A supplier to a large maker of radio-controlled models needs a standard-size position servo for control surfaces and steering. It must turn a horn to the angle commanded by a receiver, hold it against a pushrod, and survive a blocked linkage. Users fit it into existing models, often beside another servo.

The buyer reopens the price every year, so tooling must pay back quickly and bought items should have more than one source. This is a middle-priced product: cost matters, but stripped teeth or a loose output lose the contract.

It works outdoors in dust and vibration; immersion is not required. The maker has plastics moulding, casting, sheet-metal, machining, gear-cutting, heat-treatment and electronics assembly, with outside suppliers for finishing and standard components.

| Need | Target or limit |
|---|---|
| Volume | 30,000 a year |
| Stall torque at 6 V | 1.96 N m (20 kg cm) |
| Free speed at 6 V | 400°/s |
| Torque held without pause | 0.5 N m |
| Pushrod pull, 20 mm horn | 98 N |
| Controlled travel | at least 160°, with positive end limits |
| Free play at horn | at most 1° |
| Mass | 52.4 g, the buyer's catalogue weight |
| Supply | 4.8 to 6 V, at most 5 A |
| Plate cut-out | 41 × 20.5 mm, plate up to 2.5 mm thick |
| Mounting screws | 48 × 10 mm pattern |
| Room below plate's top face | 27 mm |
| Room above plate's top face | 19 mm high, 60 mm long, 23 mm wide |
| Horn | 25-tooth spline, 5.8 to 6.0 mm across, M3 screw |
| Lead | at least 250 mm; three sockets at 2.54 mm pitch |

**Design reasoning**

## A strong output in a narrow cut-out

The 98 N pull on a 20 mm horn is the full 1.96 N m. The cut-out fixes the plan: I make the case 40.5 × 20.2 mm. After walls, that leaves room for an upright motor 17 mm across.

I choose a bought coreless motor of 1.25 ohm and 2.9 mN m/A. With 0.12 ohm in lead, bridge and shunt, it draws 6/1.37 = 4.38 A stalled. Less 0.25 A for idle drag, it gives 4.13 × 2.9 = 12 mN m.

| Choice | Alternative | Why the alternative loses |
|---|---|---|
| Four spur stages, 263:1 | Three stages | In the full 23 mm width, 9:68, 11:68 and 10:40 give only 187:1. At 0.715 efficiency that is 12 mN m × 187 × 0.715 = 1.6 N m. |
| Steel in the loaded gears | Titanium | It would save about 6 g, but the last flanks would see about 1,410 MPa, close to where the common alloy yields below its surface, and titanium galls. |
| Aluminium middle case | Plastic throughout | Plastic would insulate the motor. |
| Two ball bearings | Plain bushes | The pull and the last mesh together load one support with 244 N; bushes would add friction and wear into play. |

The stages are 9:46 and 11:49 at module 0.3, 10:35 at 0.4 and 10:33 at 0.5. With an estimated 64% efficiency, torque is 12 mN m × 263 × 0.64 = 2.02 N m. An estimated 18,600 rpm unloaded gives 18,600 × 6/263 = 424°/s.

## Folding the train over the motor

Gears 1 and 3 turn separately on one centre pin, 10.75 mm from the output. Gear 2 turns on an idler pin 9 mm further back. That puts it only 0.75 mm from the motor's axis, so its pin stands on a hood moulded over the motor pinion. Gear 2's wheel is cupped over the pin's seat, which keeps its teeth low while the pin still gets a 2.65 mm deep hold.

The pins are 2 mm hardened needle rollers. The last mesh alone bends the centre pin with 253 × 5.65 × 4.95/10.6 = 667 N mm, or about 850 MPa, so soft pins are out.

## The last mesh chooses the steel

Tangential force is 1.96/0.00825 = 238 N. Over 3.95 mm of shared face, flank pressure is 190 × 2.49 × √(238/(3.95 × 5) × 4.3/3.3) = 1,870 MPa. Case-hardened 16MnCr5 bears about 2,400 MPa at stall. The lightly loaded first wheel can be aluminium, and the motor pinion brass.

Each compound gear is a pinion pressed into a wheel. The pinion's own teeth, turned down to a stub, carry the torque.

## Holding the horn and finding its angle

The output runs in two 6 × 10 × 3 bearings, 9.7 mm apart between centres. The upper sits in the top cover. The lower sits inside a skirt under the output gear, round a hollow post on the deck, and the potentiometer's shaft passes up through that post.

With the pull at the spline's tip, the upper bearing can see 98 × 16.4/9.7 + 253 × 3/9.7 = 244 N, and the lower one (98 + 253) × 6.7/9.7 = 242 N. Their static rating is 218 N. This overload at stall can't stay: both must become the next size, 6 × 12 × 4 mm, which bears about 290 N. It adds height and some 2 g, and the loads at its new spacing must be worked out and tested. The upper one also has to pass the stop blocks, which stand 9.8 mm apart, and the lower one needs a wider skirt and a deeper pocket, so the stops and the output gear must be laid out anew.

A 3 mm pin on the gear meets blocks in the cover at 94° each way; the controller stops at 90°. At stall the pin takes 1.96/0.0058 = 338 N, or 338 × 1.35/2.65 = 172 MPa in bending. The moulded block takes 338/(2.3 × 1.9) = 77 MPa; whether it holds, warm and struck at speed, must be worked out. A nylon key joins the gear to the potentiometer, with ribs that squeeze the blade.

## Heat, current and wires

Turning the horn against 0.5 N m takes about 1.3 A, so the winding loses 1.3² × 1.25 = 2.1 W. The motor stands in a bored aluminium seat. With about 1,810 mm² of outer band and 15 W/m²K, the case runs some 78 K above still air.

The controller limits current pulses to 4.5 A and, after 2 s of stall, must cut back to 0.7 A; the model still allows 1.3 A. At 1.3 A the bare metal would stay near 100 °C and burn fingers. While the horn stands still, friction helps, and 0.7 × 2.9 × 263 = 534 mN m still holds. This leaves 0.7² × 1.25 = 0.61 W and a 23 K rise, or 34 K with another servo against one long side. A new command or a slip of the horn brings back at least 1.3 A, because 0.7 A moves only (0.7 − 0.25) × 2.9 × 263 × 0.64 = 220 mN m; a heat run must also cover a working horn. That heads for the same 100 °C, so the controller must cut back there too, at a level still to be set. The board lies beside the motor. Three 22 AWG wires form the lead, two wires feed the motor, and three looped wires reach the potentiometer and let the board be lifted out.

## Making 30,000 a year

The volume suits moulds and an extrusion die; their payback must be costed before they are ordered. Standard bearings, pins, screws and plug keep second sources open for the yearly price talks; the motor and potentiometer still need one.

| Piece | Material | Process and its demand on shape |
|---|---|---|
| Top cover, gear deck, bottom cover | PA6-GF30 | Injection moulded; drafted, with nearly even walls |
| Middle case | Aluminium 6063-T6 | Extruded, sawn, milled, anodised; one section throughout, ends and seat cut after |
| Output gear | 16MnCr5 | Metal injection moulded, turned, hobbed, hardened, seats ground; cored hub |
| First wheel | Aluminium 7075-T6 | Turned, broached, hobbed |
| Second and third wheels | 16MnCr5 | Turned, broached, hobbed, hardened |
| Three gear pinions | 16MnCr5 | Turned, reamed, hobbed, hardened |
| Motor pinion | Brass C360 | Turned, hobbed |
| Deck insert, two cover inserts | Brass C360 | Turned |
| Potentiometer key | PA6 | Injection moulded; open slot |
| Grommet | NBR | Moulded, with a slide for the ribbon slot |
| Insulating pad | Foam | Die cut |
| Control board | FR4 | Etched and populated |

## Building upward, closing from below

One insert, both pins, the potentiometer and the motor go on the deck, which drops into the middle case. Greased gears follow: gear 1, gear 2, output at neutral, gear 3. The top cover closes them in. Grommet and board enter from below, then the bottom cover with its foam pad. Four 2 × 28 mm screws clamp the stack. With the servo upside down and the rest of the stack held together, removing them and the bottom cover exposes the board without disturbing the gears.

## Check against the brief

| Target | Verdict |
|---|---|
| 30,000 a year | Processes suit it; price not costed |
| 1.96 N m | To be tested: 2.02 N m calculated, only 3% spare, which a winding 10 K warmer uses up; the ratio must then rise, at the cost of speed |
| 400°/s | To be tested: 424°/s calculated |
| 0.5 N m held | To be tested: 0.5 N m expected at 1.3 A, or at 0.7 A once still; heat decides, and at 0.7 A vibration too, which can undo friction's help and leave only 7% spare |
| 98 N pull | Missed on the rating of both bearings: 244 and 242 N against 218 N at full stall |
| Blocked linkage | Not shown: 2 s of stall puts 4.38² × 1.25 × 2 = 48 J into the winding, some 70 K in about 1.7 g of copper, the 2 g rotor less its shaft; its limit, and the tooth roots under the rotor's momentum, must be worked out |
| Travel and limits | Met with pulses of 0.5 to 2.5 ms: 180°, stops at ±94°, their blocks' strength still open; pulses of 1 to 2 ms use half of it and miss 160°, so if the buyer's receivers send those, the controller's scale must double |
| Play up to 1° | To be tested: about 0.7° estimated, of which the last mesh gives up to 0.04/8.25 rad = 0.28° |
| 52.4 g | Missed: at least 57 g estimated, the price of steel gears, and 59 g with the larger bearings; I see no cheap cure, so the buyer must decide |
| Supply, 5 A | Met by design: 4.5 A limit |
| Cut-out and plate | Met once seated: 40.5 × 20.2 mm. Entry to be tested: the grommet stands 1.6 mm proud, so the case goes in lead first, tilted 10°, and 40.3/cos 10° = 40.9 mm leaves only 0.1 mm |
| Mounting pattern | Met: 48 × 10 mm |
| Room below | Met: 24.4 mm |
| Room above | Met: 16.7 mm high, or about 17.7 mm with an upper bearing 1 mm thicker, 54 mm long, 20.2 mm wide |
| Horn | Met: 25 teeth, 5.9 mm, M3 |
| Lead and plug | Met: about 290 mm from grommet to plug, 2.54 mm pitch |
| Dust and vibration | To be tested; lips and grommet are meant to keep dust out but are no water seal |

The brass-on-aluminium first mesh also needs a wear test. The upper bearing and idler pin are light push fits that moulding scatter may loosen; shoulders keep them captive.

The model that follows still has the small bearings and the 1.3 A limit. We won't release it until both are changed, the open sums are done, and the new bearings and the 0.7 A limit are tested. Would you accept about 59 g in your catalogue?

design.py (build123d, millimetres) builds the pieces and their assembly, and ends with product, the parts list, where each made piece names the folder of its shop programs. Its other words: bodies: what moves as one, the first standing still; joins: how the copies of a body hold; joints: a tree, each at 0 in the pose drawn; stops: copies that meet at the end of a range; couples: gears, screws, belts and cables; cables: drawn only; order: each copy with the way it comes from, and how far; show: about six seconds of the product at work; yearly: how many are made in a year; spec: the ratings, loads, sizes and flows of such a product; drives: what moves each axis; tools: tool points with their payload. Part 1 of 2:

FILE: design.py
"""Standard-size digital servo, 20 kg cm: coreless motor, four spur stages, aluminium middle case."""

import functools
import math

from build123d import *


# ---- Case: width along x, length along y, the output toward +y
CASE_W, CASE_L, CASE_R = 20.2, 40.5, 1.3
Z_SLEEVE, Z_DECK, Z_COVER = 4.8, 20.1, 24.4  # the three seams
DRAFT = 1
SCREW_X, SCREW_Y = 7.5, 17.7  # case screws
SCREW_D, SCREW_L, SCREW_HEAD_D, SCREW_HEAD_H = 2, 28, 3.2, 1
Z_SCREW, SCREW_CLEAR_D, SCREW_PILOT_D = 1.5, 2.2, 1.65
SPIGOT_PLAY, PILOT_PLAY, LEAD_IN = 0.1, 0.05, 0.3  # a side
FLOOR_R = 0.45  # where the mouldings' floors meet their walls

# ---- Gear train: module, pinion teeth, wheel teeth, from the motor on
STAGES = {1: (0.3, 9, 46), 2: (0.3, 11, 49), 3: (0.4, 10, 35), 4: (0.5, 10, 33)}
PRESSURE_ANGLE, SHIFT = 20, 0.4  # pinions are shifted out, wheels in
BACKLASH = {0.3: 0.025, 0.4: 0.015, 0.5: 0.02}  # a gear's share, by module, as hobbed: hardening and plating take some of it
TOPPING = 0.1  # modules taken off the pinions' tips, which keeps their land
RATIO = {k: wheel / pinion for k, (_, pinion, wheel) in STAGES.items()}  # 263 : 1 in all
CENTRES = {k: m * (pinion + wheel) / 2 for k, (m, pinion, wheel) in STAGES.items()}
Y_OUT = 10.25
Y_CENTRE = Y_OUT - CENTRES[4]
Y_IDLER = Y_CENTRE - CENTRES[3]
Y_MOTOR = Y_CENTRE - CENTRES[1]
PIN_D = 2  # the gear pins are needle rollers to DIN 5402-3, which are never over their length
PRESS_BORE, SLIP_BORE = 1.98, 2.02  # of the deck's insert and of the cover's
RUNNING_BORE = 2.03
CENTRE_PIN_L, Z_CENTRE_PIN, IDLER_PIN_L, Z_IDLER_PIN, END_PLAY = 15.8, 19.05, 9.8, 24.65, 0.2
# Compound gears, by number: z of the pinion's ends, z of the wheel's underside, face width
PINION_Z = {1: (22.05, 25.7), 2: (27.3, 32.4), 3: (25.75, 32.45)}
WHEEL_Z, WHEEL_B = {1: 21.45, 2: 23.9, 3: 30.1}, {1: 1, 2: 1.5, 3: 2.2}
# Wheels 1 and 2 have a hub, cupped from below to sit over their pin's seat
HUB_D, HUB_H, CUP_D, CUP_H = 7.4, {1: 1.1, 2: 4.2}, 5.4, {1: 0.7, 2: 3.5}
# Each pinion's teeth are turned down to a stub with a tapered end. It drops into its wheel's broached bore with play at the flanks,
# and is then pressed to its shoulder, centred and gripped by the turned tips; grip and play are a side
STUB_D, STUB_PILOT_D, STUB_GRIP, STUB_PLAY = {1: 3.5, 2: 4.25, 3: 5.3}, {1: 2.7, 2: 3.3, 3: 4.1}, 0.01, 0.01
EDGE = 0.1  # chamfer of the small turned pieces
MOTOR_PINION_Z, MOTOR_PINION_L, MOTOR_PINION_BORE = 20.5, 2.1, 1.48

# ---- Output gear; z from the case's floor. Spline: servo standard 25T, 5.9 across, M3
Z_OUTPUT, SKIRT_D, SKIRT_H, OUTPUT_B, OUTPUT_HUB_D = 23.2, 11.8, 2.5, 4, 6.6  # the skirt holds the lower bearing
BEARING_BORE, BEARING_D, BEARING_B = 6, 10, 3  # MR106ZZ
Z_UPPER_BEARING, METAL_GRIP, PLASTIC_GRIP = 32.9, 0.006, 0.02  # the outer rings are pressed to a shoulder
JOURNAL_D, POST_JOURNAL_D = 5.99, 5.98  # the inner rings slide on, so that no press force passes the balls
Z_SPLINE, SPLINE_H, SPLINE_D, SPLINE_TEETH = 37, 4.1, 5.9, 25
SPLINE_ROOT_D, SPLINE_CHAMFER, SPLINE_CHAMFER_H = 5.35, 0.3, 0.75
SPLINE_LAND, SPLINE_ROOT_LAND = 0.12, 0.1  # straight V flanks between them
HORN_THREAD, HORN_THREAD_L, HORN_DRILL_D, HORN_DRILL_L, HORN_SINK_D = 3, 5, 2.5, 6.5, 3.3
RELIEF_D, RELIEF_H = 8.5, 0.3  # clears the lower bearing's inner ring
KEY_L, KEY_W, KEY_H, KEY_GRIP = 5, 3.2, 2.8, 0.09
FUNNEL_W, FUNNEL_H, FUNNEL_ANGLE = 1.9, 0.8, 60  # the mouth of the key's slot
CRUSH_R, CRUSH, CRUSH_PITCH = 0.3, 0.045, 1.6  # ribs in the key squeeze the blade, so that it has no play
STOP_R, STOP_D, STOP_H = 5.8, 3, 2.5  # the stop pin is one with the gear
TRAVEL, STOP_ANGLE = 90, 94  # each way: the controller's limit, and the stops beyond it
GROOVE_R, GROOVE_W, GROOVE_H, GROOVE_ARC, HUB_CORE_D, HUB_CORE_H = 4.85, 2.4, 1.8, 270, 3, 3.4  # cored to even walls

# ---- Top cover
COVER_WALL = 1.1
ROOF_WALL = 1.2
EAR_SPAN, EAR_T, EAR_R = 54, 2.4, 2.1
MOUNT_X, MOUNT_Y, MOUNT_D, MOUNT_SLOT, MOUNT_SLOT_R = 5, 24, 4.8, 2.6, 0.25  # standard servo pattern, 48 x 10
RIB_W, RIB_H, RIB_END = 1.2, 2.1, 26.3
Z_HUMP, HUMP_HALF, HUMP_BACK, HUMP_R, HUMP_DRAFT = 35.8, 9.15, 19.1, 1.7, 2
HUMP_EDGE_R, COVER_EDGE_R = 0.35, 0.25
HUMP_FLANK = [(HUMP_HALF, 2), (8.35, -9), (6.2, -21)]  # (x, y) of the arc that narrows it
BEAD_FLANK = [(9, 2), (8.8, -11), (7.3, -21)]
# Side views, (y, z)
SHOULDER = [(-21, 30.7), (-16, 30.9), (-10, 31.9), (-2, 34), (3, 35.2), (7.5, 35.6), (10.5, 35), (14, 32.9), (17, 31.5), (21, 31.4)]
BEAD = [(-21, 31.1), (-17.3, 32.5), (-11, 34.3), (-5, 35.3), (3, 35.5)]
RAMP = [(-15.35, Z_HUMP), (-17, 33.5), (-19.3, 32.3)]
NOSE = [(-19.9, 31.8), (-20.4, 30.6)]
RING_D, Z_RING, RING_STEP_D, Z_RING_STEP, RING_DISH_D, SHAFT_HOLE_D = 14.1, 36.85, 10.8, 37, 8.6, 6.3
Z_RING_DISH = 36.8
SHIELD_FRONT, SHIELD_FRONT_HALF, SHIELD_FLANK, SHIELD_R = -4.7, 5.5, (7.75, 2.5), 8.2
SHIELD_H, SHIELD_TILT = 0.33, 0.9  # it runs out behind the ring
BAR_W, BAR_LENGTHS, BAR_H, BAR_PITCH, BAR_GAP = 1.15, (5.4, 4.6, 5.8, 6.9, 5.8), 0.1, 1.8, 0.5
LABEL_W, LABEL_L, LABEL_R, LABEL_Y, LABEL_DEPTH = 14.1, 9.3, 1.2, -9.75, 0.15
COVER_BOSS_R, INSERT_BOSS_D, Z_ROOF_BOSS, ROOF_RIB_T = 2.05, 6, 32.7, 0.8
STOP_GAP, STOP_BLOCK_L, STOP_FACE, STOP_CORE_D, STOP_CORE_AT = 9.8, 4.1, 0.9, 1.5, (7.7, -3.5)  # from the output's axis
COVER_INSERT_D, COVER_INSERT_L, Z_COVER_INSERT, KNURL_GRIP = 3.6, 2.2, 32.65, 0.08
GEAR_GAP = 0.22  # between tooth tips and the case

# ---- Gear deck
Z_FLOOR, Z_FLOOR_TOP, DECK_WALL, LIP_H = 18.7, 20.4, 2, 0.8
HOOD_D, Z_HOOD, HOOD_ROOM_D, HOOD_ROOM_TAPER, Z_HOOD_ROOM, IDLER_BOSS_D = 6.6, 23.6, 4.2, 0.06, 22.8, 4.7
POST_D, DECK_RIB_T = 6.7, 1.2
MOTOR_SINK_D, MOTOR_SINK_H = 3.6, 0.4
DECK_INSERT_D, DECK_INSERT_FLANGE_D, DECK_BOSS_D, Z_DECK_BOSS = 4, 4.8, 7, 21.15
DECK_INSERT_FLOOR, DECK_INSERT_VENT_D = 0.3, 1.2  # the centre pin is pressed down to this floor
POT_BOSS_D, Z_POT_BOSS = 3.4, 22.9

# ---- Middle case
SLEEVE_W, SLEEVE_L, SLEEVE_R, SLEEVE_EDGE = 20, 40.3, 1.2, 0.15
SLEEVE_H = Z_DECK - Z_SLEEVE
SLEEVE_WALL, SLEEVE_RIM, REBATE_R = 1.2, 0.8, 1.3
TOP_REBATE, BOTTOM_REBATE = 1.5, 0.8
SEAT_D, SEAT_RAW_D, SEAT_OPENING = 17.05, 16.5, 9
SIDE_RIB_Y, END_RIB_X, SLEEVE_RIB_H, PROFILE_R = 14.2, 5.6, 1.4, 0.5

# ---- Bottom cover
BASE_DRAFT, BASE_EDGE_R, RELIEF_SIDE, RELIEF_DEPTH = 2, 0.3, 5, 0.4
BASE_FLOOR, BASE_WALL, BASE_BOSS_R, COUNTERBORE_D = 1.1, 1.2, 2.6, 3.4
NOTCH_W, NOTCH_H = 6.4, 2.6  # cable exit: so low that the case, lead first, swings into the standard cut-out of 41 x 20.5
LEDGE_X, LEDGE_L, PAD_SIDE, PAD_R, PAD_T, PAD_Y = 7.7, 0.8, 13, 2, 2.5, 8.5  # the pad presses the board up by its chips

# ---- Motor: coreless, size 1717
MOTOR_D, MOTOR_L, MOTOR_BOSS_D, MOTOR_BOSS_H, MOTOR_SHAFT_D, MOTOR_THREAD_L = 17, 17, 5, 0.6, 1.5, 2.3
MOTOR_SCREW_X, SMALL_SCREW_D, MOTOR_SCREW_L = 5.5, 1.6, 3
MOTOR_TAG_X, MOTOR_TAG_Y, MOTOR_TAG_W, MOTOR_TAG_L, MOTOR_TAG_T = 5, 5, 1.2, 2, 0.2
MOTOR_NOTCH_W, MOTOR_NOTCH_H = 2, 1.3  # the tags lie in notches of the brush cap, open toward the board

# ---- Potentiometer: 5 kilohm
POT_D, POT_H, POT_FLANGE_T, POT_SCREW_X, POT_SCREW_L = 10, 5.3, 0.8, 6.7, 4
POT_BUSH_D, POT_BUSH_H, POT_SHAFT_D, POT_BLADE_T = 4.5, 1.2, 3, 1.2
POT_TAG_X, POT_TAG_PITCH, POT_TAG_H = -3, 1.6, 1.2

# ---- Control board and its wire holes
BOARD_T, BOARD_HALF, BOARD_FRONT, BOARD_BACK, BOARD_GAP = 1, 8.7, -2, 17.9, 0.2
Z_BOARD = Z_SLEEVE + BOTTOM_REBATE - BOARD_T
LEAD_HOLES = {"signal": (-2.4, 16.2), "plus": (0, 16.2), "minus": (2.4, 16.2)}
MOTOR_HOLES = [(-7.1, 1.8), (7.1, 1.8)]
POT_HOLES = [(6.6, Y_OUT + k * POT_TAG_PITCH) for k in (-1, 0, 1)]
LEAD_HOLE_D, MOTOR_HOLE_D, POT_HOLE_D = 1, 0.9, 0.6

# ---- Lead, grommet and plug. Plug: JR type, three sockets at 2.54 for 0.64 square pins
WIRE_D, WIRE_PITCH, MOTOR_WIRE_D = 1.3, 1.35, 0.9
GROMMET_FLANGE, GROMMET_FLANGE_T, GROMMET_NOSE_L = 0.6, 0.8, 0.8
GROMMET_SLOT, GROMMET_SQUEEZE = 1.1, 0.15  # it grips the ribbon, and the notch grips it
Z_LEAD = Z_SLEEVE - NOTCH_H / 2
PLUG_L, PLUG_W, PLUG_T, PLUG_PITCH, PLUG_KEY = 13.2, 7.8, 2.6, 2.54, 0.6
COLLAR_L, COLLAR_W, COLLAR_T = 4.1, 8.4, 2.9
PLUG_AT = Location((-29.8, 6, 9.2), (72, 1, 12.5))
# The ribbon's middle wire: x, y, z, and the ribbon's roll (0 lies flat, 90 stands on edge)
LEAD_PATH = [
    (-0.8, 29, 4.1, -8), (-4.8, 33.9, 5, 0), (-9.6, 35.9, 5.3, 12), (-15.7, 38.6, 5.4, 25), (-23.9, 43.1, 5.4, 35),
    (-33.3, 48.7, 5, 45), (-41.2, 51, 5.2, 60), (-48.4, 51.2, 5.8, 75), (-54.3, 49.8, 6.3, 85), (-59, 46.7, 6.6, 92),
    (-61.9, 42, 6.8, 100), (-63.3, 35.9, 6.8, 102), (-63.7, 29, 6.8, 105), (-63.2, 21.1, 6.8, 105), (-61.5, 13.4, 6.7, 105),
    (-58.3, 6.8, 6.6, 102), (-53.9, 2.6, 6.2, 100), (-49.3, 0.4, 5.2, 100), (-43.2, 0, 3.7, 100), (-36.9, 1.4, 2.5, 100),
    (-31, 4.9, 2.1, 95), (-26.9, 9.7, 2.1, 90), (-24.1, 15.3, 2.1, 85), (-22.2, 22.2, 2.1, 82), (-22.1, 29.6, 2.1, 80),
    (-24.9, 36.6, 2.1, 80), (-29.6, 42.4, 2.1, 85), (-35.8, 46.9, 2.1, 85), (-43, 49, 2.1, 85), (-50.2, 48.5, 2.1, 85),
    (-56.3, 45.5, 2.1, 80), (-61.7, 40.3, 2.1, 76), (-65.1, 34.2, 2.1, 76), (-67, 27.4, 2.1, 80), (-67.1, 20.1, 2.1, 85),
    (-64.9, 13.6, 2.1, 85), (-60.5, 9.2, 2.1, 85), (-55.1, 6.8, 2.2, 90), (-49.2, 5.6, 3.2, 95), (-42.8, 5.3, 5, 100),
]

Z_AXIS = (0, 0, 1)
UP = (Align.CENTER, Align.CENTER, Align.MIN)
DOWN = (Align.CENTER, Align.CENTER, Align.MAX)
SCREW_SPOTS = [(sx * SCREW_X, sy * SCREW_Y) for sy in (-1, 1) for sx in (-1, 1)]
REBATE_W, REBATE_L = SLEEVE_W - 2 * SLEEVE_RIM, SLEEVE_L - 2 * SLEEVE_RIM
OUTPUT_L = Z_SPLINE + SPLINE_H - Z_OUTPUT
OUTPUT_RIM = SKIRT_H + OUTPUT_B
Z_KEY = Z_OUTPUT + BEARING_B + RELIEF_H
Z_MOTOR_BACK = Z_FLOOR - MOTOR_L
DECK_INSERT_FLANGE_T = PINION_Z[1][0] - Z_DECK_BOSS
DECK_INSERT_SEAT = PINION_Z[1][0] - Z_CENTRE_PIN
DECK_INSERT_L = DECK_INSERT_SEAT + DECK_INSERT_FLOOR


def level(z):
    return Plane.XY.offset(z)


def polar(r, degrees):
    return (r * math.cos(math.radians(degrees)), r * math.sin(math.radians(degrees)))


def half_section(points):
    """A closed (r, z) outline to revolve about z."""
    with BuildSketch(Plane.XZ) as section:
        with BuildLine():
            Polyline(points, close=True)
        make_face()
    return section.sketch


# ---------------------------------------------------------------- gears

def pinion_of(stage):
    return STAGES[stage][0], STAGES[stage][1], SHIFT


def wheel_of(stage):
    return STAGES[stage][0], STAGES[stage][2], -SHIFT


def tip_d(m, teeth, shift):
    return m * (teeth + 2 + 2 * shift - (2 * TOPPING if shift > 0 else 0))


def root_d(m, teeth, shift):
    return m * (teeth - 2.5 + 2 * shift)


def flank_start(m, teeth, shift):
    """Radius at which the involute leaves the rounded root."""
    return max(m * teeth / 2 * math.cos(math.radians(PRESSURE_ANGLE)), root_d(m, teeth, shift) / 2 + 0.15 * m)


def half_tooth(m, teeth, shift, r):
    """Half the angle that an involute tooth takes up at radius r."""
    alpha = math.radians(PRESSURE_ANGLE)
    here = math.acos(min(1, m * teeth / 2 * math.cos(alpha) / r))
    thick = m * (math.pi / 2 + 2 * shift * math.tan(alpha)) - BACKLASH[m]
    return math.degrees(thick / (m * teeth) + math.tan(alpha) - alpha - math.tan(here) + here)


def toothed(m, teeth, shift):
    """Section of a spur gear with a tooth on +x; the tips stand a little proud, since the blank gives them their size."""
    r0, r1, pitch = flank_start(m, teeth, shift), tip_d(m, teeth, shift) / 2 + 0.05 * m, 360 / teeth
    flank = [(r, half_tooth(m, teeth, shift, r)) for r in (r0 + (r1 - r0) * f for f in (0, 0.1, 0.3, 0.6, 1))]
    rise, fall = [polar(r, -a) for r, a in flank], [polar(r, a) for r, a in flank]
    with BuildLine() as tooth:
        Spline(rise)
        Line(rise[-1], fall[-1])
        Spline(fall)
        ThreePointArc(fall[0], polar(root_d(m, teeth, shift) / 2, pitch / 2), polar(r0, pitch - flank[0][1]))
    with BuildSketch() as section:
        make_face([edge.rotate(Axis.Z, k * pitch) for k in range(teeth) for edge in tooth.edges()])
    return section.sketch


def serration(gear):
    """Corners of the broached bore that grips the stub of that gear's pinion."""
    m, teeth, shift = pinion_of(gear + 1)
    r0, r1, corners = flank_start(m, teeth, shift), STUB_D[gear] / 2 - STUB_GRIP, []
    side = [(r, half_tooth(m, teeth, shift, r) + math.degrees(STUB_PLAY / r)) for r in (r0, (r0 + r1) / 2, r1)]
    for k in range(teeth):
        tooth = [(root_d(m, teeth, shift) / 2 + STUB_PLAY, -180 / teeth), *[(r, -a) for r, a in side], (r1, 0), *side[::-1]]
        corners += [polar(r, a + k * 360 / teeth) for r, a in tooth]
    return corners


def wheel_height(gear):
    return WHEEL_B[gear] + HUB_H.get(gear, 0)


def wheel_outline(gear):
    """Outside of a wheel's blank, (r, z) from below."""
    r, b, top = tip_d(*wheel_of(gear)) / 2, WHEEL_B[gear], wheel_height(gear)
    rim = [(r - EDGE, 0), (r, EDGE), (r, b - EDGE), (r - EDGE, b)]
    return rim + ([(HUB_D / 2, b), (HUB_D / 2, top - LEAD_IN), (HUB_D / 2 - LEAD_IN, top)] if gear in HUB_H else [])


def pinion_outline(gear):
    """Outside of a pinion's blank, (r, z) from its toothed end to its stub."""
    low, high = PINION_Z[gear]
    r, stub, length = tip_d(*pinion_of(gear + 1)) / 2, STUB_D[gear] / 2, high - low
    teeth_l = WHEEL_Z[gear] - low if gear == 3 else high - WHEEL_Z[gear] - wheel_height(gear)
    return [(r - EDGE, 0), (r, EDGE), (r, teeth_l), (stub, teeth_l), (stub, length - LEAD_IN), (stub - EDGE, length)]


def bored(outline, bore, chamfer=EDGE):
    """Closes an outline round a through bore with chamfered mouths."""
    r, low, high = bore / 2, outline[0][1], outline[-1][1]
    return [*outline, (r + chamfer, high), (r, high - chamfer), (r, low + chamfer), (r + chamfer, low)]


def stub_lead_in(gear):
    """The countersink of a wheel's bore, which reaches past the tips of the serration."""
    return (STUB_D[gear] - STUB_PILOT_D[gear]) / 2 + EDGE


def make_wheel(gear):
    with BuildPart() as wheel:
        revolve(half_section(bored(wheel_outline(gear), STUB_PILOT_D[gear], stub_lead_in(gear))), Axis.Z)
        extrude(toothed(*wheel_of(gear)), wheel_height(gear), dir=Z_AXIS, mode=Mode.INTERSECT)
        with BuildSketch():
            Polygon(*serration(gear), align=None)
        extrude(amount=wheel_height(gear), mode=Mode.SUBTRACT)
        if gear in CUP_H:
            Cylinder(CUP_D / 2, CUP_H[gear], align=UP, mode=Mode.SUBTRACT)
            Cone(CUP_D / 2 + EDGE, CUP_D / 2 - EDGE, 2 * EDGE, align=UP, mode=Mode.SUBTRACT)
    return wheel.part


def make_pinion(gear):
    with BuildPart() as pinion:
        revolve(half_section(bored(pinion_outline(gear), RUNNING_BORE)), Axis.Z)
        extrude(toothed(*pinion_of(gear + 1)), pinion_outline(gear)[-1][1], dir=Z_AXIS, mode=Mode.INTERSECT)
    return pinion.part


def make_first_wheel():
    return make_wheel(1)


def make_second_wheel():
    return make_wheel(2)


def make_third_wheel():
    return make_wheel(3)


def make_first_pinion():
    return make_pinion(1)


def make_second_pinion():
    return make_pinion(2)


def make_third_pinion():
    return make_pinion(3)


def motor_pinion_outline():
    r = tip_d(*pinion_of(1)) / 2
    return [(r - EDGE, 0), (r, EDGE), (r, MOTOR_PINION_L - EDGE), (r - EDGE, MOTOR_PINION_L)]


def make_motor_pinion():
    with BuildPart() as pinion:
        revolve(half_section(bored(motor_pinion_outline(), MOTOR_PINION_BORE)), Axis.Z)
        extrude(toothed(*pinion_of(1)), MOTOR_PINION_L, dir=Z_AXIS, mode=Mode.INTERSECT)
    return pinion.part


def output_outline(stock=0.0):
    """Outside of the output gear's blank: skirt, wheel, hub, journal, spline; stock lies on the wheel's rim and the journal."""
    r, hub, journal, spline = tip_d(*wheel_of(4)) / 2 + stock, OUTPUT_HUB_D / 2, JOURNAL_D / 2 + stock, SPLINE_D / 2
    skirt, seat, foot, slope = SKIRT_D / 2, Z_UPPER_BEARING - END_PLAY - Z_OUTPUT, Z_SPLINE - Z_OUTPUT, math.tan(math.radians(DRAFT))
    return [(skirt - EDGE, 0), (skirt, EDGE), (skirt + slope * SKIRT_H, SKIRT_H), (r - EDGE, SKIRT_H), (r, SKIRT_H + EDGE),
            (r, OUTPUT_RIM - EDGE), (r - EDGE, OUTPUT_RIM), (hub + slope * (seat - OUTPUT_RIM), OUTPUT_RIM), (hub, seat), (journal, seat),
            (journal, foot - LEAD_IN), (spline, foot), (spline, OUTPUT_L - SPLINE_CHAMFER_H), (spline - SPLINE_CHAMFER, OUTPUT_L)]


def bearing_pocket(stock=0.0):
    """The lower bearing's pocket in the output gear, (r, z) from its mouth to its shoulder."""
    r = (BEARING_D - METAL_GRIP) / 2 - stock
    return [(r + LEAD_IN, 0), (r, LEAD_IN), (r, BEARING_B)]


def spline_grooves():
    """The V grooves between the spline's teeth; each runs on past the tips along its flanks."""
    tip = Vector(polar(SPLINE_D / 2, 180 / SPLINE_TEETH - math.degrees(SPLINE_LAND / SPLINE_D)))
    root = Vector(SPLINE_ROOT_D / 2, SPLINE_ROOT_LAND / 2)
    mouth = tip + (tip - root) * 0.1
    with BuildSketch() as grooves:
        with PolarLocations(0, SPLINE_TEETH):
            Polygon((root.X, -root.Y), (mouth.X, -mouth.Y), (mouth.X, mouth.Y), (root.X, root.Y), align=None)
    return grooves.sketch


def output_blank(stock=0.0):
    """The output gear before its teeth and thread are cut. One mould forms the stop pin and the key's socket, and so keeps them in line."""
    ceiling = BEARING_B + RELIEF_H
    with BuildPart() as blank:
        revolve(half_section([*output_outline(stock), (0, OUTPUT_L), (0, ceiling), (RELIEF_D / 2, ceiling), (RELIEF_D / 2, BEARING_B),
                              *bearing_pocket(stock)[::-1]]), Axis.Z)
        extrude(level(Z_SPLINE - Z_OUTPUT) * spline_grooves(), SPLINE_H, dir=Z_AXIS, mode=Mode.SUBTRACT)
        # stop pin
        with Locations((STOP_R, 0, OUTPUT_RIM)):
            Cylinder(STOP_D / 2, STOP_H, align=UP)
        chamfer(blank.edges(Select.LAST).sort_by(Axis.Z)[-1], 2 * EDGE)
        # groove round the hub
        with BuildSketch(level(OUTPUT_RIM)):
            SlotArc(Edge.make_circle(GROOVE_R, start_angle=180 - GROOVE_ARC / 2, end_angle=180 + GROOVE_ARC / 2), GROOVE_W)
        extrude(amount=GROOVE_H, dir=(0, 0, -1), taper=2 * DRAFT, mode=Mode.SUBTRACT)
        # socket of the potentiometer key, and the hub's core above it
        with BuildSketch(level(ceiling)):
            SlotOverall(KEY_L, KEY_W)
        extrude(amount=KEY_H, mode=Mode.SUBTRACT)
        with BuildSketch(level(ceiling + KEY_H)):
            Circle(HUB_CORE_D / 2)
        extrude(amount=HUB_CORE_H, taper=2 * DRAFT, mode=Mode.SUBTRACT)
    return blank.part


def make_output_gear():
    thread, drill, end = HORN_THREAD / 2, HORN_DRILL_D / 2, OUTPUT_L - HORN_DRILL_L
    with BuildPart() as gear:
        add(output_blank())
        extrude(toothed(*wheel_of(4)), OUTPUT_L, dir=Z_AXIS, mode=Mode.INTERSECT)
        # horn screw's hole: countersink, thread, tap drill
        revolve(half_section([(0, OUTPUT_L), (HORN_SINK_D / 2, OUTPUT_L), (thread, OUTPUT_L - HORN_SINK_D / 2 + thread), (thread, OUTPUT_L - HORN_THREAD_L),
                              (drill, OUTPUT_L - HORN_THREAD_L), (drill, end), (0, end - drill * math.tan(math.radians(20)))]), Axis.Z, mode=Mode.SUBTRACT)
    return gear.part


def key_slot():
    """The key's slot for the potentiometer's blade, with its ribs and a funnel that turns the blade into line."""
    length = POT_SHAFT_D + 2 * EDGE
    with BuildPart() as slot:
        with BuildSketch():
            Rectangle(length, POT_BLADE_T + 2 * PILOT_PLAY)
            with GridLocations(CRUSH_PITCH, POT_BLADE_T + 2 * (CRUSH_R - CRUSH), 2, 2):
                Circle(CRUSH_R, mode=Mode.SUBTRACT)
        extrude(amount=KEY_H)
        with BuildSketch(Plane.YZ):
            Trapezoid(FUNNEL_W, FUNNEL_H, FUNNEL_ANGLE, align=(Align.CENTER, Align.MIN))
        extrude(amount=length / 2, both=True)
    return slot.part


def make_pot_key():
    with BuildPart() as key:
        with BuildSketch():
            SlotOverall(KEY_L + KEY_GRIP, KEY_W + KEY_GRIP)
        extrude(amount=KEY_H)
        chamfer(key.edges().group_by(Axis.Z)[-1], 2 * EDGE)
        add(key_slot(), mode=Mode.SUBTRACT)
    return key.part


def cover_insert_outline():
    r = COVER_INSERT_D / 2
    return [(r - EDGE, 0), (r, EDGE), (r, COVER_INSERT_L - LEAD_IN), (r - LEAD_IN, COVER_INSERT_L)]


def make_cover_insert():
    with BuildPart() as insert:
        revolve(half_section(bored(cover_insert_outline(), SLIP_BORE, LEAD_IN)), Axis.Z)
    return insert.part


def deck_insert_outline():
    r, flange = DECK_INSERT_D / 2, DECK_INSERT_FLANGE_D / 2
    return [(flange, 0), (flange, DECK_INSERT_FLANGE_T), (r, DECK_INSERT_FLANGE_T), (r, DECK_INSERT_L - 2 * EDGE), (r - 2 * EDGE, DECK_INSERT_L)]


def make_deck_insert():
    """A blind seat for the centre pin, with a vent in its floor."""
    seat, vent = PRESS_BORE / 2, DECK_INSERT_VENT_D / 2
    with BuildPart() as insert:
        revolve(half_section([*deck_insert_outline(), (vent, DECK_INSERT_L), (vent, DECK_INSERT_SEAT), (seat, DECK_INSERT_SEAT), (seat, EDGE), (seat + EDGE, 0)]), Axis.Z)
    return insert.part


# ---------------------------------------------------------------- case

def corner_blocks(r):
    """Four blocks that fill the case's corners, rounded by r about the screws."""
    reach = 3
    with BuildSketch() as blocks:
        with GridLocations(2 * SCREW_X + reach, 2 * SCREW_Y + reach, 2, 2):
            RectangleRounded(2 * r + reach, 2 * r + reach, r)
    return blocks.sketch


def flanked_plan(flank, back, grow=0.0, corner=0.0):
    """Plan of the hump or the bead: straight behind, narrowing along an arc toward the motor end."""
    with BuildSketch() as plan:
        with BuildLine():
            ThreePointArc(*flank)
            Polyline(flank[0], (flank[0][0], back), (-flank[0][0], back), (-flank[0][0], flank[0][1]))
            ThreePointArc(*[(-x, y) for x, y in flank])
            Line(flank[-1], (-flank[-1][0], flank[-1][1]))
        make_face()
        if corner:
            fillet(plan.vertices().group_by(Axis.Y)[-1], corner)
        if grow:
            offset(amount=grow, kind=Kind.INTERSECTION)
    return plan.sketch


def below_curve(points, drop=0.0):
    """Side view of all that lies under a curve."""
    top, foot = [(y, z - drop) for y, z in points], Z_COVER - 1
    with BuildSketch(Plane.YZ) as side:
        with BuildLine():
            Spline(top)
            Polyline(top[-1], (top[-1][0], foot), (top[0][0], foot), top[0])
        make_face()
    return side.sketch


def hump_side(wall=0.0):
    """Side view of the hump: flat top, hollow ramp, round nose."""
    ramp, nose = ([(y + 0.7 * wall, z - wall) for y, z in points] for points in (RAMP, NOSE))
    foot = Z_COVER - 1
    with BuildSketch(Plane.YZ) as side:
        with BuildLine():
            ThreePointArc(*ramp)
            ThreePointArc(ramp[-1], *nose)
            Polyline(nose[-1], (nose[-1][0], foot), (CASE_L, foot), (CASE_L, ramp[0][1]), ramp[0])
        make_face()
    return side.sketch


def tier(plan, side, draft, edge_r=0.0, rounded_from=-CASE_L):
    """One tier of the top cover: a drafted plan under a side view, its upper edges rounded from that y on."""
    with BuildPart() as block:
        extrude(level(Z_COVER) * plan, Z_RING - Z_COVER, dir=(0, 0, 1), taper=draft)
        extrude(side, CASE_W, both=True, mode=Mode.INTERSECT)
        if edge_r:
            fillet(block.faces().sort_by(Axis.Z)[-1].edges().filter_by(lambda e: e.center().Y > rounded_from), edge_r)
    return block.part


def rounded_plan(w, l, r):
    with BuildSketch() as plan:
        RectangleRounded(w, l, r)
    return plan.sketch


def ear_plate():
    """Both ears as one plate with four slotted holes."""
    with BuildPart() as ears:
        extrude(level(Z_COVER) * rounded_plan(CASE_W, EAR_SPAN, EAR_R), EAR_T, taper=DRAFT)
        with BuildSketch(level(Z_COVER)):
            with GridLocations(2 * MOUNT_X, 2 * MOUNT_Y, 2, 2):
                Circle(MOUNT_D / 2)
            with GridLocations(2 * MOUNT_X, EAR_SPAN, 2, 2):
                Rectangle(MOUNT_SLOT, EAR_SPAN - 2 * MOUNT_Y)
        extrude(amount=EAR_T, mode=Mode.SUBTRACT)
        fillet(ears.edges().filter_by(lambda e: abs(e.length - EAR_T) < 0.01 and abs(abs(abs(e.center().X) - MOUNT_X) - MOUNT_SLOT / 2) < 0.01), MOUNT_SLOT_R)
    return ears.part


def cover_skin():
    """The outside of the top cover."""
    flare = (Z_HUMP - Z_COVER) * math.tan(math.radians(HUMP_DRAFT))
    case = rounded_plan(CASE_W, CASE_L, CASE_R)
    shield = Plane((0, SHIELD_FRONT, Z_HUMP + SHIELD_H), x_dir=(1, 0, 0), z_dir=(0, *polar(1, 90 - SHIELD_TILT)))
    with BuildPart() as skin:
        # hump, beads and shoulders
        add(tier(flanked_plan(HUMP_FLANK, HUMP_BACK, flare, HUMP_R), hump_side(), HUMP_DRAFT, HUMP_EDGE_R, RAMP[0][0] + EDGE))
        add(tier(flanked_plan(BEAD_FLANK, BEAD_FLANK[0][1] + 0.5, flare), below_curve(BEAD), HUMP_DRAFT, COVER_EDGE_R))
        extrude(level(Z_COVER) * case, Z_RING - Z_COVER, taper=DRAFT, mode=Mode.INTERSECT)
        add(tier(case, below_curve(SHOULDER), DRAFT, COVER_EDGE_R))
        # ears and their ribs
        add(ear_plate())
        root = CASE_L / 2 - LEAD_IN
        with BuildSketch(Plane.YZ):
            for end in (-1, 1):
                Polygon(*[(end * root, Z_COVER + EAR_T), (end * RIB_END, Z_COVER + EAR_T), (end * root, Z_COVER + EAR_T + RIB_H)][::end], align=None)
        extrude(amount=RIB_W / 2, both=True)
        # shield and its bars
        behind = Y_OUT - SHIELD_FRONT
        with BuildSketch(shield):
            with BuildLine():
                for s in (-1, 1):
                    ThreePointArc((s * SHIELD_FRONT_HALF, 0), (s * SHIELD_FLANK[0], SHIELD_FLANK[1] - SHIELD_FRONT), (s * SHIELD_R, behind))
                ThreePointArc((-SHIELD_R, behind), (0, behind + SHIELD_R), (SHIELD_R, behind))
                Line((-SHIELD_FRONT_HALF, 0), (SHIELD_FRONT_HALF, 0))
            make_face()
        extrude(amount=-2 * SHIELD_H)
        with BuildSketch(shield):
            for k, length in enumerate(BAR_LENGTHS, -(len(BAR_LENGTHS) // 2)):
                with Locations((k * BAR_PITCH, BAR_GAP + length / 2)):
                    Rectangle(BAR_W, length)
        extrude(amount=BAR_H)
        # label recess
        with BuildSketch(level(Z_HUMP)):
            with Locations((0, LABEL_Y)):
                RectangleRounded(LABEL_W, LABEL_L, LABEL_R)
        extrude(amount=-LABEL_DEPTH, mode=Mode.SUBTRACT)
        # ring boss
        ring = half_section([(0, Z_HUMP), (RING_D / 2, Z_HUMP), (RING_D / 2 - 0.03, Z_RING - EDGE), (RING_D / 2 - 0.13, Z_RING), (RING_STEP_D / 2, Z_RING),
                             (RING_STEP_D / 2, Z_RING_STEP), (RING_DISH_D / 2, Z_RING_STEP), (RING_DISH_D / 2, Z_RING_DISH), (0, Z_RING_DISH)])
        revolve(Pos(0, Y_OUT) * ring, Axis((0, Y_OUT, 0), (0, 0, 1)))
    return skin.part


def cover_room():
    """The room for the gears under the top cover."""
    flare = (Z_HUMP - Z_COVER) * math.tan(math.radians(HUMP_DRAFT))
    inside = rounded_plan(CASE_W - 2 * COVER_WALL, CASE_L - 2 * COVER_WALL, CASE_R)
    stop_foot = Z_OUTPUT + OUTPUT_RIM + 2 * END_PLAY
    with BuildPart() as room:
        add(tier(flanked_plan(HUMP_FLANK, HUMP_BACK, flare - ROOF_WALL, HUMP_R), hump_side(ROOF_WALL), HUMP_DRAFT))
        extrude(level(Z_COVER) * inside, Z_RING - Z_COVER, taper=0.6, mode=Mode.INTERSECT)
        add(tier(inside, below_curve(SHOULDER, ROOF_WALL), 0.6))
        # screw bosses, bearing boss, insert bosses and their ribs stay as plastic
        extrude(level(Z_HUMP) * corner_blocks(COVER_BOSS_R + 0.12), Z_COVER - Z_HUMP, taper=0.6, mode=Mode.SUBTRACT)
        with BuildSketch(level(Z_HUMP)):
            with Locations((0, Y_OUT)):
                Circle(BEARING_D / 2 + ROOF_WALL)
            with Locations((0, Y_CENTRE), (0, Y_IDLER)):
                Circle(INSERT_BOSS_D / 2)
                Rectangle(CASE_W, ROOF_RIB_T)
            with Locations((0, Y_IDLER)):
                Rectangle(ROOF_RIB_T, Y_OUT - Y_IDLER, align=(Align.CENTER, Align.MIN))
        extrude(amount=Z_ROOF_BOSS - Z_HUMP, taper=DRAFT, mode=Mode.SUBTRACT)
        # the output gear's own room
        with Locations((0, Y_OUT, Z_COVER)):
            output_wheel = tip_d(*wheel_of(4)) / 2 + GEAR_GAP
            Cone(output_wheel + 0.04, output_wheel - 0.03, stop_foot - Z_COVER, align=UP)
        # two cored stop blocks, each with a cradle for the stop pin
        with BuildSketch(Plane((0, Y_OUT, stop_foot))):
            with Locations((0, -STOP_FACE - STOP_BLOCK_L / 2)):
                Rectangle(CASE_W, STOP_BLOCK_L)
                Rectangle(STOP_GAP, STOP_BLOCK_L, mode=Mode.SUBTRACT)
            with Locations(polar(STOP_R, 90 - STOP_ANGLE), polar(STOP_R, 90 + STOP_ANGLE)):
                Circle(STOP_D / 2, mode=Mode.SUBTRACT)
            with Locations(STOP_CORE_AT, (-STOP_CORE_AT[0], STOP_CORE_AT[1])):
                Circle(STOP_CORE_D / 2, mode=Mode.SUBTRACT)
        extrude(amount=Z_HUMP - stop_foot, mode=Mode.SUBTRACT)
    return room.part


def make_top_cover():
    seat, top = (BEARING_D - PLASTIC_GRIP) / 2, Z_UPPER_BEARING + BEARING_B
    with BuildPart() as cover:
        add(cover_skin())
        add(cover_room(), mode=Mode.SUBTRACT)
        # bearing seat, its relief and the shaft's hole
        bore = half_section([(0, Z_ROOF_BOSS), (seat + LEAD_IN, Z_ROOF_BOSS), (seat, Z_ROOF_BOSS + LEAD_IN), (seat, top), (seat - 1, top),
                             (seat - 1, top + EDGE), (SHAFT_HOLE_D / 2, top + EDGE), (SHAFT_HOLE_D / 2, Z_RING), (0, Z_RING)])
        revolve(Pos(0, Y_OUT) * bore, Axis((0, Y_OUT, 0), (0, 0, 1)), mode=Mode.SUBTRACT)
        # insert pockets and screw pilots
        with Locations((0, Y_CENTRE, Z_COVER_INSERT), (0, Y_IDLER, Z_COVER_INSERT)):
            Cylinder((COVER_INSERT_D - KNURL_GRIP) / 2, COVER_INSERT_L, align=UP, mode=Mode.SUBTRACT)
        with Locations((0, Y_CENTRE, Z_CENTRE_PIN + CENTRE_PIN_L + END_PLAY)):
            Cylinder(PIN_D / 2 + 2 * EDGE, COVER_INSERT_L, align=DOWN, mode=Mode.SUBTRACT)
        with Locations(*[(x, y, Z_COVER) for x, y in SCREW_SPOTS]):
            Cylinder(SCREW_PILOT_D / 2, Z_SCREW + SCREW_L + 0.5 - Z_COVER, align=UP, mode=Mode.SUBTRACT)
            Cone(SCREW_D / 2, SCREW_PILOT_D / 2, LEAD_IN, align=UP, mode=Mode.SUBTRACT)
    return cover.part


def spigot_plan():
    return rounded_plan(REBATE_W - 2 * SPIGOT_PLAY, REBATE_L - 2 * SPIGOT_PLAY, REBATE_R)


def make_gear_deck():
    tray = rounded_plan(CASE_W - 2 * DECK_WALL, CASE_L - 2 * DECK_WALL, CASE_R)
    lip_w, lip_l = (size - 2 * (COVER_WALL + PILOT_PLAY) for size in (CASE_W, CASE_L))
    journal, post_top = POST_JOURNAL_D / 2, Z_OUTPUT + BEARING_B - EDGE
    with BuildPart() as deck:
        extrude(level(Z_COVER) * rounded_plan(CASE_W, CASE_L, CASE_R), Z_DECK - Z_COVER, taper=DRAFT)
        # spigot into the middle case, cut away round the screws
        with BuildSketch(level(Z_DECK)):
            add(spigot_plan())
            add(corner_blocks(SCREW_CLEAR_D / 2 + EDGE), mode=Mode.SUBTRACT)
        extrude(amount=Z_FLOOR - Z_DECK)
        chamfer(deck.edges().group_by(Axis.Z)[0], 2 * EDGE)
        # tray
        with BuildSketch(level(Z_COVER)):
            add(tray)
            add(corner_blocks(SCREW_CLEAR_D / 2 + 1), mode=Mode.SUBTRACT)
        extrude(amount=Z_FLOOR_TOP - Z_COVER, taper=DRAFT, mode=Mode.SUBTRACT)
        fillet(deck.edges(Select.LAST).group_by(Axis.Z)[0], FLOOR_R)
        # lips into the top cover
        with BuildSketch(level(Z_COVER)):
            Rectangle(lip_w, lip_l)
            add(tray, mode=Mode.SUBTRACT)
            add(corner_blocks(COVER_BOSS_R + LEAD_IN), mode=Mode.SUBTRACT)
        extrude(amount=LIP_H)
        chamfer(deck.edges().group_by(Axis.Z)[-1].filter_by(lambda e: abs(e.center().X) > lip_w / 2 - 0.01 or abs(e.center().Y) > lip_l / 2 - 0.01), LEAD_IN)
        # hood over the motor pinion, which carries the idler pin
        with Locations((0, Y_IDLER, Z_FLOOR_TOP)):
            Cone(HOOD_D / 2 + EDGE / 2, HOOD_D / 2, Z_HOOD - Z_FLOOR_TOP, align=UP)
            Cone(IDLER_BOSS_D / 2 + EDGE, IDLER_BOSS_D / 2, PINION_Z[2][0] - Z_FLOOR_TOP, align=UP)
        with Locations((0, Y_CENTRE, Z_FLOOR_TOP)):
            first_wheel = tip_d(*wheel_of(1)) / 2 + GEAR_GAP
            Cone(first_wheel, first_wheel + 0.06, PINION_Z[2][0] - Z_FLOOR_TOP, align=UP, mode=Mode.SUBTRACT)
        # boss of the centre pin's insert
        with Locations((0, Y_CENTRE, Z_FLOOR_TOP)):
            Cone(DECK_BOSS_D / 2 + EDGE, DECK_BOSS_D / 2, Z_DECK_BOSS - Z_FLOOR_TOP, align=UP)
        # post of the lower bearing, with its ribs and the potentiometer's screw bosses
        post = half_section([(0, Z_FLOOR_TOP), (POST_D / 2 + EDGE / 2, Z_FLOOR_TOP), (POST_D / 2, Z_OUTPUT),
                             (journal, Z_OUTPUT), (journal, post_top - LEAD_IN), (journal - LEAD_IN, post_top), (0, post_top)])
        revolve(Pos(0, Y_OUT) * post, Axis((0, Y_OUT, 0), (0, 0, 1)))
        with BuildSketch(level(Z_FLOOR_TOP)):
            with Locations((0, Y_OUT)):
                Rectangle(2 * POT_SCREW_X, DECK_RIB_T)
                with GridLocations(2 * POT_SCREW_X + 1, 0, 2, 1):
                    SlotOverall(POT_BOSS_D + 1, POT_BOSS_D)
        extrude(amount=Z_POT_BOSS - Z_FLOOR_TOP, taper=DRAFT)
        # holes
        with Locations((0, Y_MOTOR, Z_FLOOR)):
            Cylinder(MOTOR_BOSS_D / 2 + PILOT_PLAY, MOTOR_BOSS_H + EDGE, align=UP, mode=Mode.SUBTRACT)
            Cone(MOTOR_BOSS_D / 2 + LEAD_IN, MOTOR_BOSS_D / 2 - LEAD_IN, 2 * LEAD_IN, align=UP, mode=Mode.SUBTRACT)
            Cone(HOOD_ROOM_D / 2, HOOD_ROOM_D / 2 - HOOD_ROOM_TAPER, Z_HOOD_ROOM - Z_FLOOR, align=UP, mode=Mode.SUBTRACT)
        with Locations((0, Y_OUT, Z_FLOOR)):
            Cylinder(POT_BUSH_D / 2 + PILOT_PLAY, POT_BUSH_H + EDGE, align=UP, mode=Mode.SUBTRACT)
            Cone(POT_BUSH_D / 2 + LEAD_IN, POT_BUSH_D / 2 - LEAD_IN, 2 * LEAD_IN, align=UP, mode=Mode.SUBTRACT)
            Cone(POT_SHAFT_D / 2 + LEAD_IN, POT_SHAFT_D / 2 + 0.2, post_top - Z_FLOOR, align=UP, mode=Mode.SUBTRACT)
        with BuildSketch(level(Z_FLOOR)):
            with Locations(*SCREW_SPOTS):
                Circle(SCREW_CLEAR_D / 2)
            with Locations((-MOTOR_SCREW_X, Y_MOTOR), (MOTOR_SCREW_X, Y_MOTOR)):
                Circle(SMALL_SCREW_D / 2 + 0.1)
            with Locations((-POT_SCREW_X, Y_OUT), (POT_SCREW_X, Y_OUT)):
                Circle(0.82 * SMALL_SCREW_D / 2)
            with Locations((0, Y_CENTRE)):
                Circle((DECK_INSERT_D - KNURL_GRIP) / 2)
        extrude(amount=Z_COVER - Z_FLOOR, mode=Mode.SUBTRACT)
        with Locations((-MOTOR_SCREW_X, Y_MOTOR, Z_FLOOR_TOP), (MOTOR_SCREW_X, Y_MOTOR, Z_FLOOR_TOP)):
            Cylinder(MOTOR_SINK_D / 2, MOTOR_SINK_H, align=DOWN, mode=Mode.SUBTRACT)
        # blind seat of the idler pin
        with Locations((0, Y_IDLER, PINION_Z[2][0])):
            Cylinder((PIN_D - PLASTIC_GRIP) / 2, PINION_Z[2][0] - Z_IDLER_PIN, align=DOWN, mode=Mode.SUBTRACT)
            Cone(PIN_D / 2 - EDGE, PIN_D / 2 + EDGE, 2 * EDGE, align=DOWN, mode=Mode.SUBTRACT)
    return deck.part


@functools.cache
def sleeve_profile():
    """The middle case as extruded: a thin box with a C-shaped motor seat and ribs beside the screws."""
    inside_w, inside_l = SLEEVE_W - 2 * SLEEVE_WALL, SLEEVE_L - 2 * SLEEVE_WALL
    with BuildSketch() as voids:
        RectangleRounded(inside_w, inside_l, inside_w / 2 - SCREW_X)
        with Locations((0, Y_MOTOR)):
            Circle(SEAT_D / 2 + SLEEVE_WALL, mode=Mode.SUBTRACT)
            Circle(SEAT_RAW_D / 2)
            Rectangle(SEAT_OPENING, inside_l / 2 + Y_MOTOR, align=(Align.CENTER, Align.MAX))
        with Locations((-inside_w / 2, SIDE_RIB_Y), (inside_w / 2, SIDE_RIB_Y)):
            SlotOverall(2 * SLEEVE_RIB_H, SLEEVE_WALL, mode=Mode.SUBTRACT)
        with Locations((-END_RIB_X, inside_l / 2), (END_RIB_X, inside_l / 2)):
            SlotOverall(2 * SLEEVE_RIB_H, SLEEVE_WALL, rotation=90, mode=Mode.SUBTRACT)
        fillet(voids.vertices().filter_by(lambda v: abs(abs(v.X) - inside_w / 2) < 0.01 and abs(v.Y - Y_MOTOR) < SEAT_D / 3), PROFILE_R + EDGE)
        fillet(voids.vertices().filter_by(lambda v: abs(abs(v.X) - SEAT_OPENING / 2) < 0.01 and v.Y < Y_MOTOR), PROFILE_R)
    with BuildSketch() as profile:
        RectangleRounded(SLEEVE_W, SLEEVE_L, SLEEVE_R)
        add(voids.sketch, mode=Mode.SUBTRACT)
    return profile.sketch


def make_middle_case():
    rebate, seat, seat_top = rounded_plan(REBATE_W, REBATE_L, REBATE_R), SEAT_D / 2, SLEEVE_H - TOP_REBATE
    with BuildPart() as case:
        extrude(sleeve_profile(), SLEEVE_H)
        chamfer([e for f in case.faces().filter_by(Plane.XY) for e in f.outer_wire().edges()], SLEEVE_EDGE)
        # rebates for the deck and the bottom cover, and the motor seat
        extrude(rebate, BOTTOM_REBATE, mode=Mode.SUBTRACT)
        extrude(level(seat_top) * rebate, TOP_REBATE, mode=Mode.SUBTRACT)
        bore = half_section([(0, 0), (seat, 0), (seat, seat_top - LEAD_IN), (seat + LEAD_IN, seat_top), (0, seat_top)])
        revolve(Pos(0, Y_MOTOR) * bore, Axis((0, Y_MOTOR, 0), (0, 0, 1)), mode=Mode.SUBTRACT)
    return case.part


def cable_notch():
    with BuildPart() as notch:
        with BuildSketch(level(Z_SLEEVE)):
            with Locations((0, CASE_L / 2)):
                Rectangle(NOTCH_W, 4 * BASE_WALL)
        extrude(amount=-NOTCH_H, taper=DRAFT)
    return notch.part


def make_bottom_cover():
    inside = rounded_plan(CASE_W - 2 * BASE_WALL, CASE_L - 2 * BASE_WALL, CASE_R)
    ledge_w = CASE_W / 2 - BASE_WALL / 2 - LEDGE_X
    with BuildPart() as cover:
        extrude(level(Z_SLEEVE) * rounded_plan(CASE_W, CASE_L, CASE_R), -Z_SLEEVE, taper=BASE_DRAFT)
        fillet(cover.edges().group_by(Axis.Z)[0], BASE_EDGE_R)
        # the corners are relieved round the screws
        with BuildSketch():
            with GridLocations(CASE_W, CASE_L, 2, 2):
                RectangleRounded(2 * RELIEF_SIDE, 2 * RELIEF_SIDE, BASE_BOSS_R)
        extrude(amount=RELIEF_DEPTH, mode=Mode.SUBTRACT)
        # tray with corner bosses
        with BuildSketch(level(Z_SLEEVE)):
            add(inside)
            add(corner_blocks(BASE_BOSS_R), mode=Mode.SUBTRACT)
        extrude(amount=BASE_FLOOR - Z_SLEEVE, taper=DRAFT, mode=Mode.SUBTRACT)
        fillet(cover.edges(Select.LAST).group_by(Axis.Z)[0], FLOOR_R)
        # the bosses rise into the middle case as pilots
        with BuildSketch(level(Z_SLEEVE)):
            add(spigot_plan())
            add(corner_blocks(BASE_BOSS_R), mode=Mode.INTERSECT)
        extrude(amount=BOTTOM_REBATE - EDGE)
        chamfer([e for f in cover.faces().group_by(Axis.Z)[-1] for e in f.edges()], 2 * EDGE)
        # ledges that catch the board in a knock, and stops before it
        with BuildSketch(level(Z_BOARD - BOARD_GAP)):
            with Locations((0, BOARD_FRONT + LEDGE_L / 2 - BOARD_GAP), (0, SCREW_Y - BASE_BOSS_R - LEDGE_L / 2)):
                with GridLocations(2 * LEDGE_X + ledge_w, 0, 2, 1):
                    Rectangle(ledge_w, LEDGE_L + 2 * BOARD_GAP)
        extrude(amount=BASE_FLOOR + BOARD_GAP - Z_BOARD, taper=-DRAFT)
        with BuildSketch(level(Z_SLEEVE + BOTTOM_REBATE - EDGE)):
            with Locations((0, BOARD_FRONT - BOARD_GAP - LEDGE_L / 2)):
                with GridLocations(LEDGE_X + REBATE_W / 2 - 2 * EDGE, 0, 2, 1):
                    Rectangle(REBATE_W / 2 - 2 * EDGE - LEDGE_X, LEDGE_L)
        extrude(amount=BASE_FLOOR + EDGE - Z_SLEEVE - BOTTOM_REBATE, taper=-DRAFT)
        # cable notch and screw holes
        add(cable_notch(), mode=Mode.SUBTRACT)
        with Locations(*SCREW_SPOTS):
            Cylinder(COUNTERBORE_D / 2, Z_SCREW, align=UP, mode=Mode.SUBTRACT)
            Cylinder(SCREW_CLEAR_D / 2, Z_SLEEVE + BOTTOM_REBATE, align=UP, mode=Mode.SUBTRACT)
    return cover.part


def ribbon_slot():
    with BuildSketch() as slot:
        SlotOverall(2 * WIRE_PITCH + GROMMET_SLOT, GROMMET_SLOT)
    return slot.sketch

def make_grommet():
    """Rubber bush in the cable notch: origin on the case's outer face, on the lead's centre line."""
    wall = Plane.XZ.offset
    with BuildPart() as grommet:
        with BuildSketch(wall(0)):
            Rectangle(NOTCH_W + 2 * GROMMET_SQUEEZE, NOTCH_H + 2 * GROMMET_SQUEEZE)
        extrude(amount=BASE_WALL)
        # a flange on each side of the wall, flush with the seam above
        with BuildSketch(wall(BASE_WALL), wall(-GROMMET_FLANGE_T)):
            with Locations((0, -GROMMET_FLANGE / 2)):
                RectangleRounded(NOTCH_W + 2 * GROMMET_FLANGE, NOTCH_H + GROMMET_FLANGE, PROFILE_R)
        extrude(amount=GROMMET_FLANGE_T)
        with BuildSketch(wall(-GROMMET_FLANGE_T)):
            RectangleRounded(NOTCH_W, NOTCH_H, 1)
        extrude(amount=-GROMMET_NOSE_L, taper=6)
        extrude(wall(0) * ribbon_slot(), BASE_WALL + GROMMET_FLANGE_T, both=True, mode=Mode.SUBTRACT)
    return grommet.part


def make_insulating_pad():
    with BuildPart() as pad:
        extrude(rounded_plan(PAD_SIDE, PAD_SIDE, PAD_R), PAD_T)
    return pad.part


def board_plan():
    """The board clears the motor and the rear screw bosses."""
    with BuildSketch() as plan:
        with Locations((0, BOARD_FRONT)):
            Rectangle(2 * BOARD_HALF, BOARD_BACK - BOARD_FRONT, align=(Align.CENTER, Align.MIN))
        with Locations((0, Y_MOTOR)):
            Circle(MOTOR_D / 2 + 2 * BOARD_GAP, mode=Mode.SUBTRACT)
        add(corner_blocks(BASE_BOSS_R + BOARD_GAP), mode=Mode.SUBTRACT)
    return plan.sketch


def make_control_board():
    with BuildPart() as board:
        extrude(board_plan(), BOARD_T)
        with BuildSketch():
            for spots, d in ((LEAD_HOLES.values(), LEAD_HOLE_D), (MOTOR_HOLES, MOTOR_HOLE_D), (POT_HOLES, POT_HOLE_D)):
                with Locations(*spots):
                    Circle(d / 2)
        extrude(amount=BOARD_T, mode=Mode.SUBTRACT)
    return board.part


# ---------------------------------------------------------------- bought parts

def make_motor_can():
    """Iron tube, face plate, fixed magnet and brush cap; the face lies on z = 0."""
    r, shaft = MOTOR_D / 2, MOTOR_SHAFT_D / 2 + 0.02
    with BuildPart() as can:
        revolve(half_section([(shaft, MOTOR_BOSS_H), (MOTOR_BOSS_D / 2, MOTOR_BOSS_H), (MOTOR_BOSS_D / 2, 0), (r - LEAD_IN, 0), (r, -LEAD_IN), (r, LEAD_IN - MOTOR_L),
                              (r - LEAD_IN, -MOTOR_L), (0, -MOTOR_L), (0, 0.5 - MOTOR_L), (shaft, 0.5 - MOTOR_L), (shaft, 2 - MOTOR_L), (r - 1, 2 - MOTOR_L),
                              (r - 1, -2.4), (r - 2.4, -2.4), (r - 2.4, 4 - MOTOR_L), (shaft, 4 - MOTOR_L)]), Axis.Z)
        with GridLocations(2 * MOTOR_SCREW_X, 0, 2, 1):
            Cylinder(SMALL_SCREW_D / 2, MOTOR_THREAD_L, align=DOWN, mode=Mode.SUBTRACT)
        with Locations(*[(x, MOTOR_TAG_Y + r / 2 - MOTOR_TAG_L, -MOTOR_L) for x in (-MOTOR_TAG_X, MOTOR_TAG_X)]):
            Box(MOTOR_NOTCH_W, r, MOTOR_NOTCH_H, align=UP, mode=Mode.SUBTRACT)
        with Locations(*[(x, MOTOR_TAG_Y, MOTOR_NOTCH_H - MOTOR_L) for x in (-MOTOR_TAG_X, MOTOR_TAG_X)]):
            Box(MOTOR_TAG_W, MOTOR_TAG_L, MOTOR_TAG_T, align=DOWN)
    return can.part


def make_motor_rotor():
    """Shaft with the commutator disc and the self-supporting copper cup."""
    cup, shaft, top = MOTOR_D / 2 - 1.25, MOTOR_SHAFT_D / 2, MOTOR_PINION_Z + MOTOR_PINION_L - Z_FLOOR
    with BuildPart() as rotor:
        revolve(half_section([(0, 0.55 - MOTOR_L), (shaft, 0.55 - MOTOR_L), (shaft, 2.5 - MOTOR_L), (cup, 2.5 - MOTOR_L), (cup, -2.9), (cup - 0.9, -2.9),
                              (cup - 0.9, 3.7 - MOTOR_L), (shaft, 3.7 - MOTOR_L), (shaft, top - EDGE), (shaft - EDGE, top), (0, top)]), Axis.Z)
    return rotor.part


def pot_blade():
    with BuildSketch() as blade:
        Circle(POT_SHAFT_D / 2)
        Rectangle(2 * POT_SHAFT_D, POT_BLADE_T, mode=Mode.INTERSECT)
    return blade.sketch


def make_pot_body():
    """Housing with flange, pilot bush and three solder tags; the flange's face lies on z = 0."""
    with BuildPart() as body:
        Cylinder(POT_D / 2, POT_H, align=DOWN)
        with BuildSketch():
            SlotCenterToCenter(2 * POT_SCREW_X, POT_BOSS_D)
            with GridLocations(2 * POT_SCREW_X, 0, 2, 1):
                Circle(SMALL_SCREW_D / 2 + 0.1, mode=Mode.SUBTRACT)
        extrude(amount=-POT_FLANGE_T)
        Cylinder(POT_BUSH_D / 2, POT_BUSH_H, align=UP)
        with Locations((POT_TAG_X, 0, -POT_H)):
            with GridLocations(0, POT_TAG_PITCH, 1, 3):
                Box(0.3, 0.9, POT_TAG_H, align=DOWN)
        with Locations((0, 0, 1 - POT_H)):
            Cylinder(POT_SHAFT_D / 2 + 0.02, POT_H + POT_BUSH_H, align=UP, mode=Mode.SUBTRACT)
    return body.part


def make_pot_shaft():
    shoulder = Z_KEY - LEAD_IN - Z_FLOOR
    with BuildPart() as shaft:
        with Locations((0, 0, 1 - POT_H)):
            Cylinder(POT_SHAFT_D / 2, shoulder + POT_H - 1, align=UP)
        extrude(level(shoulder) * pot_blade(), KEY_H)
        chamfer(shaft.edges().group_by(Axis.Z)[-1], 2 * EDGE)
    return shaft.part


def make_bearing_ring(outer):
    """Balls and shields are drawn as part of the outer ring."""
    split = BEARING_BORE / 2 + (BEARING_D - BEARING_BORE) / 8
    with BuildPart() as ring:
        with BuildSketch():
            Circle(BEARING_D / 2 if outer else split)
            Circle(split + 0.05 if outer else BEARING_BORE / 2, mode=Mode.SUBTRACT)
        extrude(amount=BEARING_B)
        chamfer(ring.edges().filter_by(GeomType.CIRCLE).group_by(SortBy.RADIUS)[-1 if outer else 0], EDGE)
    return ring.part


def make_dowel(length):
    with BuildPart() as pin:
        Cylinder(PIN_D / 2, length, align=UP)
        chamfer(pin.edges().filter_by(GeomType.CIRCLE), 0.15)
    return pin.part


def make_screw(d, length, head_d, head_h):
    """Pan head with a cross recess; it bears on z = 0."""
    with BuildPart() as screw:
        Cylinder(head_d / 2, head_h, align=UP)
        fillet(screw.edges().sort_by(Axis.Z)[-1], 0.45 * head_h)
        Cylinder(d / 2, length, align=DOWN)
        chamfer(screw.edges().sort_by(Axis.Z)[0], 0.12 * d)
        with BuildSketch(level(head_h)):
            Rectangle(0.55 * head_d, 0.14 * head_d)
            Rectangle(0.14 * head_d, 0.55 * head_d)
        extrude(amount=-0.7 * head_h, mode=Mode.SUBTRACT)
    return screw.part


def make_plug_housing():
    """The wires enter at x = 0; two chamfers key it in the receiver."""
    along = Plane.YZ.offset
    with BuildPart() as plug:
        with BuildSketch(along(0)) as section:
            Rectangle(PLUG_W, PLUG_T)
            chamfer(section.vertices().group_by(Axis.Y)[-1], PLUG_KEY)
        extrude(amount=PLUG_L)
        with BuildSketch(along(0)):
            Rectangle(COLLAR_W, COLLAR_T)
        extrude(amount=COLLAR_L)
        # the back of the collar ends early, and a groove crosses the latches
        with Locations((3.4, 0, -PLUG_T / 2)):
            Box(1.4, COLLAR_W, 1, align=DOWN, mode=Mode.SUBTRACT)
        with Locations((7.1, 0, 0.4 - PLUG_T / 2)):
            Box(1.3, PLUG_W, 1, align=DOWN, mode=Mode.SUBTRACT)
        # latch windows, contact rooms and pin holes
        with Locations((9.2, 0, -PLUG_T / 2)):
            with GridLocations(0, PLUG_PITCH, 1, 3):
                Box(2.9, 1.5, 0.6, align=UP, mode=Mode.SUBTRACT)
        with BuildSketch(along(0)):
            with GridLocations(PLUG_PITCH, 0, 3, 1):
                Rectangle(1.7, 1.6)
        extrude(amount=PLUG_L - 0.8, mode=Mode.SUBTRACT)
        with BuildSketch(along(PLUG_L)):
            with GridLocations(PLUG_PITCH, 0, 3, 1):
                Rectangle(1, 1)
        extrude(amount=-0.8, mode=Mode.SUBTRACT)
    return plug.part
